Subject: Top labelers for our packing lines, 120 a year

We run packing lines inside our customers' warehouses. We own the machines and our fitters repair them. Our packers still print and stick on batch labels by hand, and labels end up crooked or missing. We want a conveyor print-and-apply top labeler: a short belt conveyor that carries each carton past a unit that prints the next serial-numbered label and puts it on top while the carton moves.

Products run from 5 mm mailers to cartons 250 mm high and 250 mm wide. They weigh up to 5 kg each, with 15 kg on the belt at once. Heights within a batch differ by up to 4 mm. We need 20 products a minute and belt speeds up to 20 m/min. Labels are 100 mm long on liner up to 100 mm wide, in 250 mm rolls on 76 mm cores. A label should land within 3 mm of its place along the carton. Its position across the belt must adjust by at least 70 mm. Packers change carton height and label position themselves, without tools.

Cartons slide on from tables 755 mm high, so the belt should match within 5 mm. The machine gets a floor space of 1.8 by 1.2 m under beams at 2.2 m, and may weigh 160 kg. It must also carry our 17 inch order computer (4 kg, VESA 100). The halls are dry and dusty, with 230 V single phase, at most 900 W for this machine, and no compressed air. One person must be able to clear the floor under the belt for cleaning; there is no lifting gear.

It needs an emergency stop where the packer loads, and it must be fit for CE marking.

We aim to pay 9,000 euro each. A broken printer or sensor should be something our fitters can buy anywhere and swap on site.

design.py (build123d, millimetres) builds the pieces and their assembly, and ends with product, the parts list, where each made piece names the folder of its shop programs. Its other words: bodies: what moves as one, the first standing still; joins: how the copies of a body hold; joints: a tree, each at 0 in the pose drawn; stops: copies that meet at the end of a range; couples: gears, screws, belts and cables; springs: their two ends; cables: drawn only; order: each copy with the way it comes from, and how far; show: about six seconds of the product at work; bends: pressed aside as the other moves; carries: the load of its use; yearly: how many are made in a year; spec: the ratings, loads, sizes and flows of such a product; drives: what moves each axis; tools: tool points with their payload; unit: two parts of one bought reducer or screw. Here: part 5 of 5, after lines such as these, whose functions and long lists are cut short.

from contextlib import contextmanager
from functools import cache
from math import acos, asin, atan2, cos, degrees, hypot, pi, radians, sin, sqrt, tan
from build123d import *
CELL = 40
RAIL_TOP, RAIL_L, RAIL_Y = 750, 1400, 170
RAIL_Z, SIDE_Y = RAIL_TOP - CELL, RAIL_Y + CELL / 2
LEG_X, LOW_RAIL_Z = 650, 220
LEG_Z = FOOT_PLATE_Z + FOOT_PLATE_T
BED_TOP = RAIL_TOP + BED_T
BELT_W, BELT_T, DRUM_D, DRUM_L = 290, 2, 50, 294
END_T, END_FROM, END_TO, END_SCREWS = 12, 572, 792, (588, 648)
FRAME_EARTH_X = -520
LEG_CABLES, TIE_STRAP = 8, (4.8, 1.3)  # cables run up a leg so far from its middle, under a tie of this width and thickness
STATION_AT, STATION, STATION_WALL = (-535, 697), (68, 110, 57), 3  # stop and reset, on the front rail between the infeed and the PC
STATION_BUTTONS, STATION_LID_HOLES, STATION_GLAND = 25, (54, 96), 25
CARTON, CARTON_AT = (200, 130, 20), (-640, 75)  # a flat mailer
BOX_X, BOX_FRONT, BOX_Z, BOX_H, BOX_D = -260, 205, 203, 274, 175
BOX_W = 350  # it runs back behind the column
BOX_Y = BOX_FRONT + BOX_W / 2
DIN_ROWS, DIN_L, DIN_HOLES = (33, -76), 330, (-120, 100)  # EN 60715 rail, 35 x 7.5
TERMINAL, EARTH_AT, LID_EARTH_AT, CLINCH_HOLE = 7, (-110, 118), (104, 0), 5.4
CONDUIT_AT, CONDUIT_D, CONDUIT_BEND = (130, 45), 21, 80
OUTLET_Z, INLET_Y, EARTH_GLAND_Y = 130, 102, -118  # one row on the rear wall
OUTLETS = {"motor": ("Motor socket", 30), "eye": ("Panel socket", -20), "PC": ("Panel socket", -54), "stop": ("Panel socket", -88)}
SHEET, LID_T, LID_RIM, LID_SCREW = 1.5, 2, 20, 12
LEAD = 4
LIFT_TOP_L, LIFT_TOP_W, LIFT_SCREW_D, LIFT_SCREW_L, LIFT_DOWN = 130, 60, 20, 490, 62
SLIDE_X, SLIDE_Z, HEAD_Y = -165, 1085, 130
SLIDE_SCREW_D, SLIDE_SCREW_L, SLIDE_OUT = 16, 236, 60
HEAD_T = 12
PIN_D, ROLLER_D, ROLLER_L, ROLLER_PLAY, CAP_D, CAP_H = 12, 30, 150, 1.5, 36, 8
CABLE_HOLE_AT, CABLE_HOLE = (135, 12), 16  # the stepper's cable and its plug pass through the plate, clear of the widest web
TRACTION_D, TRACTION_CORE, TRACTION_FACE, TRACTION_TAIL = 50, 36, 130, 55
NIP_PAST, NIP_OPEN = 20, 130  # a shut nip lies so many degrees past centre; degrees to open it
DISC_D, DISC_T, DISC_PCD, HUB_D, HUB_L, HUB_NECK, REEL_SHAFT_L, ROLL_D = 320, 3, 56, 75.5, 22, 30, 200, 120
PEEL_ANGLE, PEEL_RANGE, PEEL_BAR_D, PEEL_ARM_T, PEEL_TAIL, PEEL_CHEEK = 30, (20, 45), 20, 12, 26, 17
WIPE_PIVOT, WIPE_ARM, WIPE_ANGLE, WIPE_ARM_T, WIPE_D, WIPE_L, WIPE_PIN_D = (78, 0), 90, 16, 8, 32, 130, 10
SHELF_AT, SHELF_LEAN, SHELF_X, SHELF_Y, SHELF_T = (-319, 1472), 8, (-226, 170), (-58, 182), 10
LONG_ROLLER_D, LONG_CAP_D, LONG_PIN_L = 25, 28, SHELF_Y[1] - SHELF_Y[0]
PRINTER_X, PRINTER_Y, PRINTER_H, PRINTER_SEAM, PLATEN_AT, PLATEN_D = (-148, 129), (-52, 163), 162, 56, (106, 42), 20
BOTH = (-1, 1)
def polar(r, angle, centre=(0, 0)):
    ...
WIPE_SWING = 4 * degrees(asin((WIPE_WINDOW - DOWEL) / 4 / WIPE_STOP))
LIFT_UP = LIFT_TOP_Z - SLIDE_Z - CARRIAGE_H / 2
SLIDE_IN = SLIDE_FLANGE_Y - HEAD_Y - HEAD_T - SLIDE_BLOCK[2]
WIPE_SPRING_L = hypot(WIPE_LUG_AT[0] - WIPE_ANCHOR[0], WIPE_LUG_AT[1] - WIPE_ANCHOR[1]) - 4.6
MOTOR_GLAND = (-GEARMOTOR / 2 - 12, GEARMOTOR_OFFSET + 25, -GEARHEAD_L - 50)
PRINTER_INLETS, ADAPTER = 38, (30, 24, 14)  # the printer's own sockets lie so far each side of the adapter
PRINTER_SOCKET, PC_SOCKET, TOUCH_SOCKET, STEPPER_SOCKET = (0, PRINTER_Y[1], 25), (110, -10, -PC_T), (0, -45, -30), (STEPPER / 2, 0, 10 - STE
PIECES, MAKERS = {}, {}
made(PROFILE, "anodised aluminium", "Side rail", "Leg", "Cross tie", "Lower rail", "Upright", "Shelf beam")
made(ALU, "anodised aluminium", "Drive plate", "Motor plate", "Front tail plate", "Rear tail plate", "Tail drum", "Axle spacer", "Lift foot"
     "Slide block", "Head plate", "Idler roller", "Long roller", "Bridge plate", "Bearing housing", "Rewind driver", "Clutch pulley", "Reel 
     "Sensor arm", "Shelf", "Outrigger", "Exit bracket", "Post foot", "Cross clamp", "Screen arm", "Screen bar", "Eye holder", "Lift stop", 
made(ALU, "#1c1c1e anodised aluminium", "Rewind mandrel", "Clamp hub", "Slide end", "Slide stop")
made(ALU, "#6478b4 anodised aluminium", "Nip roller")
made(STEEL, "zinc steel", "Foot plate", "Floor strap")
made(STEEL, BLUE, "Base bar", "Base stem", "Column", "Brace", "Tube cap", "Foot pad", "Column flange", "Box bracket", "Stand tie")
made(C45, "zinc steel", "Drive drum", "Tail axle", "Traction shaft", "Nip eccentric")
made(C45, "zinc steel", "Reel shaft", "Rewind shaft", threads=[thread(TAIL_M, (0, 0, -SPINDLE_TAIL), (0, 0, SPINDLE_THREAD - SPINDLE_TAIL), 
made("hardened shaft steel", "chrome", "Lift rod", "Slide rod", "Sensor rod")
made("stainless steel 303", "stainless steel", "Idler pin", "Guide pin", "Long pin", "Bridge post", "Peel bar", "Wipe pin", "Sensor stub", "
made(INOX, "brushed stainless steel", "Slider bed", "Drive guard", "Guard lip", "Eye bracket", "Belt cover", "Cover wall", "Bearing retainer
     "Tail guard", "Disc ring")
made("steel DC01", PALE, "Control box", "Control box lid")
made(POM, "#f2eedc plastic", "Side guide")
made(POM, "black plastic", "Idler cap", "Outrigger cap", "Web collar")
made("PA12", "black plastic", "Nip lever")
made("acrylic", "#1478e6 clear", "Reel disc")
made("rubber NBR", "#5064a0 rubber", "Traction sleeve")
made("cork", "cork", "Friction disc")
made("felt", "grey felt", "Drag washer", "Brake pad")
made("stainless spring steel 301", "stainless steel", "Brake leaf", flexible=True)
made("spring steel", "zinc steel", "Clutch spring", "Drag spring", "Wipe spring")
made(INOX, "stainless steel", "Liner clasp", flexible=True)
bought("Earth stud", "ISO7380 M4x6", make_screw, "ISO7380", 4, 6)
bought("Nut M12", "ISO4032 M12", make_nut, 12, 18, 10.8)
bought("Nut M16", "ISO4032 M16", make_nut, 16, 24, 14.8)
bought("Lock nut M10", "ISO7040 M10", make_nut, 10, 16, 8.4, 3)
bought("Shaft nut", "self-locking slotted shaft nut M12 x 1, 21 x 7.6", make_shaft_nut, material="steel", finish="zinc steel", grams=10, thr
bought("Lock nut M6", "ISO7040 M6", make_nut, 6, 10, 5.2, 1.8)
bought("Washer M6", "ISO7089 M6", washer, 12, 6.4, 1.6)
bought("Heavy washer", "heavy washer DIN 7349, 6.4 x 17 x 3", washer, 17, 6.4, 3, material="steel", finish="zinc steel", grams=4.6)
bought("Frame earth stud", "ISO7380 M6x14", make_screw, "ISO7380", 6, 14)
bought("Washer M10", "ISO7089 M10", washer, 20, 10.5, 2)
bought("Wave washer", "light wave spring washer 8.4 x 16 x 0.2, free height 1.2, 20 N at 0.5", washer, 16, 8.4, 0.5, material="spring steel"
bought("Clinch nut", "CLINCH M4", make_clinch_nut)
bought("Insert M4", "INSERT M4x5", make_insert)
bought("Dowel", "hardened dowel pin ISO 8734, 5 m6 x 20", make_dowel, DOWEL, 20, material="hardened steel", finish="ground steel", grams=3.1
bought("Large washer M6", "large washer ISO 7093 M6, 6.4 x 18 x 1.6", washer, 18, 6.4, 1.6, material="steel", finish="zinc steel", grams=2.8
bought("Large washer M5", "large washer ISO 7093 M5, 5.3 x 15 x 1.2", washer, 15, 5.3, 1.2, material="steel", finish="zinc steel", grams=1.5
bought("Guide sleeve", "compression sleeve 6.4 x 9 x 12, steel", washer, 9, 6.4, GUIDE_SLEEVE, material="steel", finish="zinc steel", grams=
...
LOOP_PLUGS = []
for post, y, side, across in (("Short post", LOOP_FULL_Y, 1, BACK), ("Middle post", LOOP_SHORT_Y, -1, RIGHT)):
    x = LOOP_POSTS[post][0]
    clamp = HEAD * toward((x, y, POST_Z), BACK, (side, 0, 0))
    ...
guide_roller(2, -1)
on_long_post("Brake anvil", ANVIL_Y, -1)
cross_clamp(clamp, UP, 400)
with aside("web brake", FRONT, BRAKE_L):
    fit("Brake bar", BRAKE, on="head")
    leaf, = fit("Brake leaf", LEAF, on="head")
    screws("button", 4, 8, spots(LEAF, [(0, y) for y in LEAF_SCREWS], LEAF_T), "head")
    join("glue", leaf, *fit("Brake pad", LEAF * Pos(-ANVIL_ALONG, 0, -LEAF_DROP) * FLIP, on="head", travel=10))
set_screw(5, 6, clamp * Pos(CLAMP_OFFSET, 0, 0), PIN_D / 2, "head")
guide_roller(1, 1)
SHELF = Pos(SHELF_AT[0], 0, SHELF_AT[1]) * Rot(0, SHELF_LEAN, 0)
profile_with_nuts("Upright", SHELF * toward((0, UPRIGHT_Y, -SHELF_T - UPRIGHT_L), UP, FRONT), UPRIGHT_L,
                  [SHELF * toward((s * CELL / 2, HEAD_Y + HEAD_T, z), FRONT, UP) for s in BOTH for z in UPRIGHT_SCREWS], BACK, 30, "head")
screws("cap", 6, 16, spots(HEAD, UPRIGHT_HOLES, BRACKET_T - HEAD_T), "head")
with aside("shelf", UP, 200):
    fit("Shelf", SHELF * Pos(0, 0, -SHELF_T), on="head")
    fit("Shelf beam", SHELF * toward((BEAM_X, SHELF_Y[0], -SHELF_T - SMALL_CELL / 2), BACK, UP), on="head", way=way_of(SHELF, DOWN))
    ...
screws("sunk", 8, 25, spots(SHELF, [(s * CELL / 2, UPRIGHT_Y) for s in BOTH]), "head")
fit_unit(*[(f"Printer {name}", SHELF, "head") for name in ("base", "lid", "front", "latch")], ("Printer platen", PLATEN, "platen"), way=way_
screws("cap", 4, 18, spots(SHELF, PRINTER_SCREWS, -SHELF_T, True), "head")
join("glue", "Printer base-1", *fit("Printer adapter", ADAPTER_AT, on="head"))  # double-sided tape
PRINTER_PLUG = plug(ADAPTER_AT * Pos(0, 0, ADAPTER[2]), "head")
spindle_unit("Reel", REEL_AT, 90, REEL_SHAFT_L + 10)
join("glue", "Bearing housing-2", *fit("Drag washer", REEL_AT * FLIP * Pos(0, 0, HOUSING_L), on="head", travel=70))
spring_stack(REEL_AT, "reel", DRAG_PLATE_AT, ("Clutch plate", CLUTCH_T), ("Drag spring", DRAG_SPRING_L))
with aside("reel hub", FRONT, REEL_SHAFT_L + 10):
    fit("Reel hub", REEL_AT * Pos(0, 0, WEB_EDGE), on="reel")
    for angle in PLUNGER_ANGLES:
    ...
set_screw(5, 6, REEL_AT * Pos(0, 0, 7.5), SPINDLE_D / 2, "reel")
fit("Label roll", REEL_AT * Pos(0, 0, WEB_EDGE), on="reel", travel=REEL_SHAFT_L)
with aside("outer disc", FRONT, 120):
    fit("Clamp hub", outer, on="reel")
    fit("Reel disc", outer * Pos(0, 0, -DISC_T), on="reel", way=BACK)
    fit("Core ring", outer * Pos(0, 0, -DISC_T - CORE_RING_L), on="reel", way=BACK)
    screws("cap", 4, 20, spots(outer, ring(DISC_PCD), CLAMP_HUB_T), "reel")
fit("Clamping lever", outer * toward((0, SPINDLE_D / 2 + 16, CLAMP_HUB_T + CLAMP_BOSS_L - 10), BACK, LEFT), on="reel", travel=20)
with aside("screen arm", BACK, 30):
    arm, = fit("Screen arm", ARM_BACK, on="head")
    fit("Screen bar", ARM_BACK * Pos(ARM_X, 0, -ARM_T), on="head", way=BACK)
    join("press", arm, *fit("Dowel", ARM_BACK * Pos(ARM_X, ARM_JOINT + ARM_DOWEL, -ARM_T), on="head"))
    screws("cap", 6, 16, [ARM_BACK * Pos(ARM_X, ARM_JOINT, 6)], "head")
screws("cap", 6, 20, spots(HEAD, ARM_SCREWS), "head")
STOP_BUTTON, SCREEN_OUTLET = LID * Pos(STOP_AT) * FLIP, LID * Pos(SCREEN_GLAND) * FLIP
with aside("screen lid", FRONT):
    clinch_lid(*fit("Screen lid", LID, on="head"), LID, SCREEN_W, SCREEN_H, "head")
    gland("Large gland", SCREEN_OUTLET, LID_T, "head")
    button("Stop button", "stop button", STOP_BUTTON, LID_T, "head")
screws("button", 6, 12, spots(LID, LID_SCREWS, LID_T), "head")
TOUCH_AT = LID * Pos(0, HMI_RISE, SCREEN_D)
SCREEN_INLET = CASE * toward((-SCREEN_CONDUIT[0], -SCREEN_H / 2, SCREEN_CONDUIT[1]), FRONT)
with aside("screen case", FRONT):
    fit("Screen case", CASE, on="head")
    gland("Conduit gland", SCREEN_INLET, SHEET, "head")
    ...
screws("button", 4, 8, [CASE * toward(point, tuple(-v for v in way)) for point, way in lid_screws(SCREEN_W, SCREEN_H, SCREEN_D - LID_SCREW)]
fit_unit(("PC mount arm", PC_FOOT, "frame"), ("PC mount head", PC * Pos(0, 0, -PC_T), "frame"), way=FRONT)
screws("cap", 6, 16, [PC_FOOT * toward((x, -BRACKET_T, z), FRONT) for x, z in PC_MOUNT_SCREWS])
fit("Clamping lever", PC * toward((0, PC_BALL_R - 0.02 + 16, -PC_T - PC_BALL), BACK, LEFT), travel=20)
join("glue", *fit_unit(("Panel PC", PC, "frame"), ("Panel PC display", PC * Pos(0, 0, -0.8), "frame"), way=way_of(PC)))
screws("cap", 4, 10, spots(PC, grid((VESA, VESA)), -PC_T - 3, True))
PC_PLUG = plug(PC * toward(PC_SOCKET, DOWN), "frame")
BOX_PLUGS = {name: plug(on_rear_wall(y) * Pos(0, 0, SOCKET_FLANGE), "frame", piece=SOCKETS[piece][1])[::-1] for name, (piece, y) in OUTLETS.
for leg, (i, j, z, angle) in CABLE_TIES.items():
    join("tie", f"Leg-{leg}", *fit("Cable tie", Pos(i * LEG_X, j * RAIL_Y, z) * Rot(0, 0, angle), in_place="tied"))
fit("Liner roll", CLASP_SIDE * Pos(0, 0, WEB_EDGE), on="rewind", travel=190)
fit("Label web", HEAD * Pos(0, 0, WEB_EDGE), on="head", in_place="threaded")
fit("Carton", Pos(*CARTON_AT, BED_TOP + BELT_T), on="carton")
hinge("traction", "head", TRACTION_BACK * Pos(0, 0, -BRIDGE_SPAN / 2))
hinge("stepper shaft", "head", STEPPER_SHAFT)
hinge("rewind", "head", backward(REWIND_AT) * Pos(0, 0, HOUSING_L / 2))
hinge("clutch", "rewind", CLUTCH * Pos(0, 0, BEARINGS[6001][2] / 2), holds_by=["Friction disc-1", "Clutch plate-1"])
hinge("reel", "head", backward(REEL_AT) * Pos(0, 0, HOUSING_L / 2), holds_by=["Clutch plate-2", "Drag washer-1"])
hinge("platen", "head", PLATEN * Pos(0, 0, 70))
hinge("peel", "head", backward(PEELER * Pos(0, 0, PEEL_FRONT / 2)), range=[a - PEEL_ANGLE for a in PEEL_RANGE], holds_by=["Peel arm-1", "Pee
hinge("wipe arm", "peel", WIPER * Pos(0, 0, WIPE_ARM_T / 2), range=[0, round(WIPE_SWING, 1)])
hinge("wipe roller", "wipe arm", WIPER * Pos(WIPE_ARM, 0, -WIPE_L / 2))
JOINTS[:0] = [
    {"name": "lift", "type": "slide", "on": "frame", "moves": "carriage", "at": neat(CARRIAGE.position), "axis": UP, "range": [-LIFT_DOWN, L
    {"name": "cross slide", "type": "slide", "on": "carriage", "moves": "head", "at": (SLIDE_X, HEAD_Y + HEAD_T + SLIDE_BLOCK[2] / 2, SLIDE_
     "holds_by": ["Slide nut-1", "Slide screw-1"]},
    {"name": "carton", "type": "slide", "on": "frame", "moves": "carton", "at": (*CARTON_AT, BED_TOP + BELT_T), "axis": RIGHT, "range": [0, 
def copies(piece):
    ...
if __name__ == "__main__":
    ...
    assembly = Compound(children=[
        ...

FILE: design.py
        *copies("Reel disc"),  # Reel disc
        *copies("Disc ring"),  # Disc ring
        *copies("Button screw M4x12"),  # Button screw M4x12
        *copies("Label roll"),  # Label roll
        *copies("Clamp hub"),  # Clamp hub
        *copies("Core ring"),  # Core ring
        *copies("Cap screw M4x20"),  # Cap screw M4x20
        *copies("Screen arm"),  # Screen arm
        *copies("Screen bar"),  # Screen bar
        *copies("Screen lid"),  # Screen lid
        *copies("Large gland"),  # Large gland
        *copies("Large gland nut"),  # Large gland nut
        *copies("Screen case"),  # Screen case
        *copies("Touchscreen"),  # Touchscreen
        *copies("Touchscreen mask"),  # Touchscreen mask
        *copies("Touchscreen display"),  # Touchscreen display
        *copies("Screen clamp"),  # Screen clamp
        *copies("PC mount arm"),  # PC mount arm
        *copies("PC mount head"),  # PC mount head
        *copies("Panel PC"),  # Panel PC
        *copies("Panel PC display"),  # Panel PC display
        *copies("Cap screw M4x10"),  # Cap screw M4x10
        *copies("Motor plug"),  # Motor plug
        *copies("Cable tie"),  # Cable tie
        *copies("Liner roll"),  # Liner roll
        *copies("Label web"),  # Label web
        *copies("Carton"),  # Carton
    ])


# ---------------------------------------------------------------- cables
def cable(d, colour, corners):
    """Straight runs between the corners (body, point) or (body, point, radius), with round bends."""
    points, through = [corner[1] for corner in corners], []
    ways = [(b - a).normalized() for a, b in zip(points, points[1:])]
    room = [(b - a).length / (1 if k in (0, len(ways) - 1) else 2) for k, (a, b) in enumerate(zip(points, points[1:]))]
    marks = [(corners[0][0], points[0], ways[0])]
    for k in range(1, len(ways)):
        radius, *_ = *corners[k][2:], 3.5 * d
        back = min(radius * tan(radians(ways[k - 1].get_angle(ways[k])) / 2), room[k - 1], room[k])
        marks += [(corners[k][0], points[k] - ways[k - 1] * back, ways[k - 1]), (corners[k][0], points[k] + ways[k] * back, ways[k])]
    for body, point, way in marks + [(corners[-1][0], points[-1], ways[-1])]:
        if not through or (point - Vector(through[-1][1])).length > 0.5:
            through.append([body, neat(point), neat(way)])
    return {"d": d, "finish": f"{colour} plastic", "through": through}


def via(body, *points, frame=Pos()):
    return [(body, (frame * Pos(p)).position) for p in points]


def in_box(*points):
    return via("frame", *points, frame=BOX)


def terminal(name, side, k, lane):
    """From a DIN unit's terminal (side 1 is its upper row) out to a wiring lane in front of the units."""
    _, row, x, (width, height, depth), _ = DIN_UNITS[name]
    x, y = x + (k - (width // TERMINAL - 1) / 2) * TERMINAL, DIN_ROWS[row] + side * (height / 2 - 6.5)
    return in_box((x, y, SHEET + depth - 14), (x, y, lane))


def pair(colours, first, second, lane):
    """Wires from neighbouring terminals of one unit to those of another."""
    return [cable(WIRE_D, colour, terminal(*first[:2], first[2] + k, lane + 3 * k) + terminal(*second[:2], second[2] + k, lane + 3 * k)[::-1]) for k, colour in enumerate(colours)]


def to_outlet(start, y, x):
    """From a terminal to the back of a socket in the rear wall; it runs straight from x on."""
    return terminal(*start, OUTLET_Z) + in_box((x, y, OUTLET_Z), (9 - BOX_W / 2, y, OUTLET_Z))


def round_the_box(k, low):
    """From behind the box to the back of the conveyor's lower rail; k is the cable's place beside the others."""
    side = BOX_X - BOX_D - 30 - 9 * k
    return via("frame", (side, BOX_Y + BOX_W / 2 + 70, low), (side, BEHIND, low))


WIRE_D, LIVE, DC = 2.2, ("brown", "blue"), ("red", "black")
BEHIND, UNDER, OUTSIDE = SIDE_Y + 5, RAIL_Z - CELL - 5, -LEG_X - CELL / 2 - 5  # cables tied to the back of the frame, under its rails and to its infeed end
INLET_BACK = -BOX_W / 2 + 26
CONDUIT_FOOT, CONDUIT_HEAD, OUTLET = (BOX * Pos(CONDUIT_AT[0], BOX_H / 2, CONDUIT_AT[1])).position, SCREEN_INLET.position, SCREEN_OUTLET.position
CONDUIT = via("frame", CONDUIT_FOOT + (0, 0, 105), (-200, 342, 420), (-120, 342, 365), (45, 342, 325), (50, 335, 520), (10, 450, 680)) + via("head", (90, 178, 950), (56, 116, 1100), CONDUIT_HEAD - (0, 0, 45))


def up_the_conduit(start, lane, k):
    """From a terminal in the control box into the screen case; k is the cable's place in the bundle."""
    x, y = polar(6, 360 / 7 * k) if k else (0, 0)
    turn_at = (CONDUIT_AT[0] - y, BOX_H / 2 - 32)
    return (terminal(*start, lane) + in_box((*turn_at, lane), (*turn_at, CONDUIT_AT[1] - x)) + [(body, p + (x, y, 0), CONDUIT_BEND) for body, p in CONDUIT]
            + via("head", (CONDUIT_HEAD.X + x, CONDUIT_HEAD.Y + y, OUTLET.Z - y)))


def to_the_head(start, lane, k):
    inside = up_the_conduit(start, lane, k)
    return inside + via("head", (inside[-1][1].X, OUTLET.Y + 55, inside[-1][1].Z))


def behind_plate(x, z):
    return x, HEAD_Y + HEAD_T + 38, z


TERMINAL_BOX = (geared * Pos(MOTOR_GLAND) * Pos(0, 18, 0)).position
EYE_LEAD = EXIT_EYE_PLUG[0][1]
CABLES = [
    # mains
    *[cable(WIRE_D, colour, in_box((INLET_BACK, INLET_Y - 16, OUTLET_Z + z), (x, INLET_Y - 16, OUTLET_Z + z)) + terminal("Breaker", 1, k, OUTLET_Z + z)[::-1])
      for colour, k, x, z in (("brown", 3, -138, -6), ("blue", 4, -131, 6))],
    *pair(LIVE, ("Breaker", -1, 0), ("Supply 24 V", 1, 0), 140),
    *pair(LIVE, ("Breaker", -1, 3), ("Safety relay", 1, 0), 121),
    *pair(LIVE, ("Safety relay", -1, 0), ("Speed controller", 1, 0), 122),
    *pair(LIVE, ("Speed controller", 1, 2), ("Supply 48 V", 1, 0), 146),
    # earth
    cable(WIRE_D, "green", in_box((INLET_BACK, EARTH_AT[1], OUTLET_Z - 6), (*EARTH_AT, OUTLET_Z - 6), (*EARTH_AT, SHEET + 2.2))),
    cable(WIRE_D, "green", in_box((INLET_BACK, EARTH_AT[1], OUTLET_Z + 6), (-90, EARTH_AT[1], OUTLET_Z + 6)) + terminal("Earth terminals", 1, 0, OUTLET_Z + 6)[::-1]),
    *pair(["green"], ("Earth terminals", 1, 2), ("Speed controller", 1, 5), 120),
    *pair(["green"], ("Earth terminals", 1, 4), ("Supply 24 V", 1, 2), 122),
    *pair(["green"], ("Earth terminals", 1, 5), ("Supply 48 V", 1, 2), 125),
    *pair(["green"], ("Earth terminals", -1, 7), ("Terminal row", -1, 0), 60),
    cable(WIRE_D, "green", terminal("Earth terminals", 1, 7, 150) + in_box((*LID_EARTH_AT, 150), (*LID_EARTH_AT, BOX_D - LID_T - 2.2))),
    # 24 and 48 V
    *pair(["red"], ("Supply 24 V", -1, 3), ("Fuse terminals", -1, 0), 120),
    *pair(["black"], ("Supply 24 V", -1, 4), ("Terminal row", 1, 2), 123),
    *pair(["black"], ("Supply 48 V", -1, 0), ("Terminal row", 1, 5), 123),
    *pair(["red"], ("Fuse terminals", 1, 0), ("PLC", 1, 0), 134),
    *pair(["black"], ("Terminal row", 1, 0), ("PLC", 1, 1), 137),
    *pair(["red"], ("Fuse terminals", 1, 1), ("Safety relay", 1, 3), 128),
    *pair(["black"], ("Terminal row", 1, 1), ("Safety relay", 1, 4), 125),
    *pair(["red"], ("Fuse terminals", 1, 2), ("Safety relay", 1, 2), 131),
    *pair(DC, ("Supply 48 V", -1, 6), ("Stepper drive", 1, 2), 125),
    # signals: step and direction; run, set-point and belt pulses; the relay's signal contact
    *pair(("white", "grey"), ("PLC", 1, 5), ("Stepper drive", 1, 0), 152),
    *pair(("grey", "white", "orange"), ("PLC", 1, 11), ("Speed controller", -1, 3), 110),
    *pair(["grey"], ("PLC", 1, 9), ("Safety relay", -1, 3), 120),
    # to the conveyor: earth, motor, exit eye, panel PC, stop and reset
    cable(4, "green", to_outlet(("Earth terminals", -1, 0), EARTH_GLAND_Y, -62) + in_box((-BOX_W / 2 - 60, EARTH_GLAND_Y, OUTLET_Z)) + round_the_box(4, LOW_RAIL_Z)[:1]
          + via("frame", (FRAME_EARTH_X, 260, LOW_RAIL_Z), (FRAME_EARTH_X, SIDE_Y + 4.7, LOW_RAIL_Z))),
    *[cable(d, colour, to_outlet(start, OUTLETS[name][1], x)) for name, d, colour, start, x in (
        ("motor", 5, "black", ("Speed controller", -1, 0), -85), ("eye", 3, "grey", ("PLC", 1, 7), -130), ("PC", 3, "white", ("Fuse terminals", 1, 3), 60), ("stop", 3, "yellow", ("Safety relay", -1, 4), -110))],
    cable(6, "black", BOX_PLUGS["motor"] + round_the_box(0, LOW_RAIL_Z - 12)
          + via("frame", (LEG_X + LEG_CABLES, BEHIND, LOW_RAIL_Z - 12), (LEG_X + LEG_CABLES, BEHIND, 450), (TERMINAL_BOX.X, BEHIND, 485), TERMINAL_BOX - (0, 0, 62), TERMINAL_BOX)),
    cable(4, "grey", BOX_PLUGS["eye"] + round_the_box(1, LOW_RAIL_Z - 4)
          + via("frame", (LEG_X - LEG_CABLES, BEHIND, LOW_RAIL_Z - 4), (LEG_X - LEG_CABLES, BEHIND, 520), (END_FROM - 15, BEHIND, 540), (END_FROM - 15, BEHIND, RAIL_Z), (EYE_LEAD.X, BEHIND + 2, RAIL_Z),
                EYE_LEAD + (0, 28, 0)) + EXIT_EYE_PLUG),
    cable(5, "white", BOX_PLUGS["PC"] + round_the_box(2, LOW_RAIL_Z - 12)
          + via("frame", (LEG_CABLES - LEG_X, BEHIND, LOW_RAIL_Z - 12), (LEG_CABLES - LEG_X, BEHIND, 620), (-LEG_X + 45, BEHIND, UNDER - 2), (-LEG_X + 45, -RAIL_Y + 12, UNDER), (-67, -RAIL_Y + 12, UNDER),
                (-64, -SIDE_Y - 22, UNDER), (-70, -SIDE_Y - 25, 722), (-115, -SIDE_Y - 25, 758)) + PC_PLUG),
    cable(5, "grey", BOX_PLUGS["stop"] + round_the_box(3, LOW_RAIL_Z - 19)
          + via("frame", (OUTSIDE, BEHIND, LOW_RAIL_Z - 19), (OUTSIDE, RAIL_Y - CELL, LEG_Z + CELL / 2), (OUTSIDE, LEG_CABLES - RAIL_Y, LEG_Z + CELL / 2), (OUTSIDE, LEG_CABLES - RAIL_Y, 570),
                (OUTSIDE, STATION_INLET.position.Y, 590)) + via("frame", (0, 0, 52), (0, 0, STATION_BUTTONS + 20 - STATION[1] / 2), frame=STATION_INLET)),
    cable(WIRE_D, "yellow", via("frame", *[(x, s * STATION_BUTTONS, -35) for x, s in ((15, -1), (24, -1), (24, 1), (15, 1))], frame=STATION_FACE)),
    # to the head, in one conduit that has slack for the whole lift
    cable(CONDUIT_D, "black", via("frame", CONDUIT_FOOT + (0, 0, 10)) + [(*corner, CONDUIT_BEND) for corner in CONDUIT] + via("head", CONDUIT_HEAD - (0, 0, 10))),
    cable(6, "grey", to_the_head(("Stepper drive", -1, 3), 140, 0) + via("head", (*CABLE_HOLE_AT, -70), (*CABLE_HOLE_AT, 20), frame=HEAD)
          + via("head", STEPPER_PLUG[0][1] + (0, 44, 0)) + STEPPER_PLUG),
    cable(3.5, "orange", to_the_head(("PLC", -1, 13), 150, 1) + via("head", (26, 196, 1146), (36, 70, 1138), (72, 12, 1100)) + GAP_PLUG),
    cable(3, "grey", to_the_head(("PLC", -1, 12), 154, 2) + via("head", behind_plate(0, 1165), behind_plate(-63, 1175), (-63, 122, 1175))
          + LOOP_PLUGS[1]),
    cable(3, "grey", to_the_head(("PLC", -1, 11), 158, 3) + via("head", behind_plate(0, 1155), behind_plate(-288, 1155), behind_plate(-288, 1270))
          + LOOP_PLUGS[0]),
    cable(4, "grey", to_the_head(("Safety relay", -1, 2), 162, 4) + via("head", behind_plate(0, 1147), behind_plate(-290, 1147))
          + via("head", (0, SHELF_Y[1] + 8, -270), (0, SHELF_Y[1] + 8, -70), (0, SHELF_Y[1] + 33, -20), frame=SHELF) + PRINTER_PLUG),
    *[cable(3, "black", via("head", (s * ADAPTER[0] / 2, PRINTER_Y[1] + ADAPTER[2] / 2, PRINTER_SOCKET[2]), (s * PRINTER_INLETS, PRINTER_Y[1] + ADAPTER[2] / 2, PRINTER_SOCKET[2]),
                            (s * PRINTER_INLETS, PRINTER_Y[1] - 5, PRINTER_SOCKET[2]), frame=SHELF)) for s in BOTH],  # the adapter's two leads
    cable(4, "grey", up_the_conduit(("PLC", -1, 10), 146, 5) + via("head", (-50, -58, -82), frame=TOUCH_AT) + TOUCH_PLUG),
    cable(3, "grey", to_the_head(("PLC", -1, 9), 142, 7) + via("head", (165, 60, -44), (140, -205, -38), (-1, -230, -38), (-1, -230, 45), frame=HEAD)
          + TRIGGER_PLUG),
    cable(4, "yellow", up_the_conduit(("Safety relay", -1, 5), 166, 6) + via("head", (0, 80, -30), (0, 20, -30), frame=STOP_BUTTON)),
]

ROLL_ON = degrees(2 / (DRUM_D + BELT_T))  # degrees of the drum for 1 mm of belt
LABEL_PITCH = 100


def setting(lift, cross, seconds):
    """The handwheels have moved the head so far."""
    return {"move": {"lift screw": -lift * 360 / LEAD, "slide screw": cross * 360 / LEAD}, "seconds": seconds}


def running(belt, web, wipe, seconds):
    """The belt has carried the carton so far, so much web has been printed and fed, and the carton lifts the wipe arm so many degrees."""
    turns = {"traction": TRACTION_D, "platen": PLATEN_D, "reel": ROLL_D, "outrigger roller": -LONG_ROLLER_D, "exit roller": -LONG_ROLLER_D, "guide roller 1": -ROLLER_D,
             "guide roller 2": ROLLER_D, "idler 3": -ROLLER_D, "wipe roller": WIPE_D}
    return {"move": {"drum": round(belt * ROLL_ON), "carton": belt, "wipe arm": wipe, **{name: round(degrees(2 * web / d)) for name, d in turns.items()}}, "seconds": seconds, "steady": True}


product = {
    "name": "Conveyor print-and-apply top labeler",
    "yearly": 120,
    "pieces": PIECES,
    "bodies": BODIES,
    "joins": JOINS,
    # In the lowest 30 mm of the lift the side guide ends the cross slide's way in early. The feet, the belts' take-ups,
    # the reel's outer disc, the sensors and the PC's ball are set once and clamped, and have no joints here
    "joints": JOINTS,
    "stops": [{"joint": "lift", "at": -LIFT_DOWN, "between": ["Carriage-1", "Lift stop-1"]},
              {"joint": "lift", "at": LIFT_UP, "between": ["Carriage-1", "Lift top-1"]},
              {"joint": "cross slide", "at": -SLIDE_OUT, "between": ["Head plate-1", "Slide stop-1"]},
              {"joint": "cross slide", "at": SLIDE_IN, "between": ["Slide block-1", "Slide flange-1"]},
              *[{"joint": "peel", "at": angle - PEEL_ANGLE, "between": ["Peel arm-1", pin_]} for pin_, angle in zip(PEEL_PINS, PEEL_RANGE)],
              *[{"joint": f"nip lever {k // 2 + 1}", "at": -NIP_OPEN * (k % 2), "between": [f"Nip lever-{k // 2 + 1}", pin_]} for k, pin_ in enumerate(LEVER_PINS)],
              *[{"joint": "wipe arm", "at": angle, "between": ["Wipe arm-1", WIPE_PIN]} for angle in (0, round(WIPE_SWING, 1))],
              *PRESSED],
    "couples": [{"follows": "gearmotor shaft", "drive": "drum", "between": ["Drum pulley-2", "Drum pulley-1"], "belt": "Drum belt-1"},
                {"follows": "tail drum", "drive": "drum", "between": ["Tail drum-1", "Drive drum-1"], "belt": "Conveyor belt-1"},
                {"follows": "stepper shaft", "drive": "traction", "between": ["Stepper pulley-1", "Traction pulley-1"], "belt": "Feed belt-1"},
                {"follows": "rewind", "drive": "traction", "between": ["Clutch pulley-1", "Rewind driver-1"], "belt": "Rewind belt-1"},
                *[{"follows": f"nip roller {k}", "drive": "traction", "between": [f"Nip roller-{k}", "Traction sleeve-1"], "friction": True} for k in (1, 2)],
                {"follows": "lift", "drive": "lift screw", "ratio": -LEAD / 360, "between": ["Lift nut-1", "Lift screw-1"], "unit": True},
                {"follows": "cross slide", "drive": "slide screw", "ratio": LEAD / 360, "between": ["Slide nut-1", "Slide screw-1"], "unit": True}],
    "drives": [{"joint": "drum", "by": ["Conveyor motor-1", "Gearmotor shaft-1"], "rated": 5, "peak": 5.2, "speed": 840},
               {"joint": "traction", "by": ["Stepper stator-1", "Stepper shaft-1"], "rated": 4, "peak": 5.6, "speed": 960},  # the driver is set to 4 N m at the motor, which the belt bears
               {"joint": "platen", "by": ["Printer base-1", "Printer platen-1"], "rated": 0.15, "peak": 0.25, "speed": 860}],
    "tools": [{"on": "Wipe roller-1", "at": neat((WIPER * Pos(WIPE_ARM, 0, -WIPE_L / 2)).position), "payload_kg": 0.005},  # one label
              {"on": "Conveyor belt-1", "at": [0, 0, BED_TOP + BELT_T], "payload_kg": 15}],

    "springs": [{"copy": "Wipe spring-1", "from": ["peel", neat(WIPE_SPRING.position)], "to": ["wipe arm", neat((WIPE_SPRING * Pos(0, 0, WIPE_SPRING_L)).position)]}],
    "bends": [["Label web-1", piece] for piece in ("Peel plate-1", "Nip roller-1", "Nip roller-2")],
    # 230 V, 6.3 A from the fused inlet, whose plug disconnects the machine, through the 10 A breaker to the 24 V supply and the safety relay.
    # The inlet's earth goes to the box's stud and the earth terminals; from those, one wire each to both supplies, the speed controller and its gear motor,
    # the lid's stud, the conveyor frame's stud and the 0 V terminal row, which is common to 24 and 48 V. The head carries 24 and 48 V only.
    # The two stop buttons lie in series. Either drops the safety relay, whose contacts cut all three drives: 230 V, 6 A to the speed controller and the 48 V supply,
    # and the printer's 24 V. Its signal contact makes the PLC drop its run output. Unlatching starts nothing: that takes the reset button, then Start on the touchscreen.
    # 48 V, 5 A from its supply to the stepper drive (5.6 A), and by the 6 mm cable in the conduit to the stepper (5 A); step and direction come from the PLC.
    # 230 V, 0.9 A from the speed controller by the black cable to the gear motor and its tachogenerator. The PLC gives it run and the touchscreen's belt speed (0 to 10 V),
    # and counts its pulses, 120 to a turn of the drum or one to 1.4 mm of belt: the label starts a counted way after the product eye, and is fed at the belt's speed.
    # 24 V, 6.3 A from its supply to the fuse terminals: PLC, sensors and touchscreen 0.8 A (fuse 1.6 A), safety relay 0.1 A (0.5 A),
    # printer 2.5 A (3.15 A; through the relay and the conduit), panel PC 1.7 A (2.5 A; white cable).
    # PLC inputs, 24 V: belt pulses, the relay's signal, exit eye (along the frame); product eye, gap sensor (orange lead) and both loop sensors (conduit).
    # The PC sends its print jobs by Wi-Fi; a core of the printer's cable lets the PLC pause it when the loop is full.
    # A cable of several cores is drawn to one of its terminals, and only the ties on the legs are drawn
    "cables": CABLES,
    "order": ORDER,
    "show": [setting(-43, -10, 1.2), running(730, 0, 0, 1.8), running(745, 0, 2.2, 0.1), running(790, 0, 2.2, 0.2), running(790 + LABEL_PITCH, LABEL_PITCH, 2.2, 0.5),
             running(960, LABEL_PITCH, 2.2, 0.3), running(975, LABEL_PITCH, 0, 0.1), running(-2 * CARTON_AT[0], LABEL_PITCH, 0, 0.8), setting(130, 30, 1.4)],
    "carries": [{"on": ["Slider bed-1"], "newtons": 150}],
    "spec": {"grams": 123000,
             "volts": 230, "watts": 900},
}
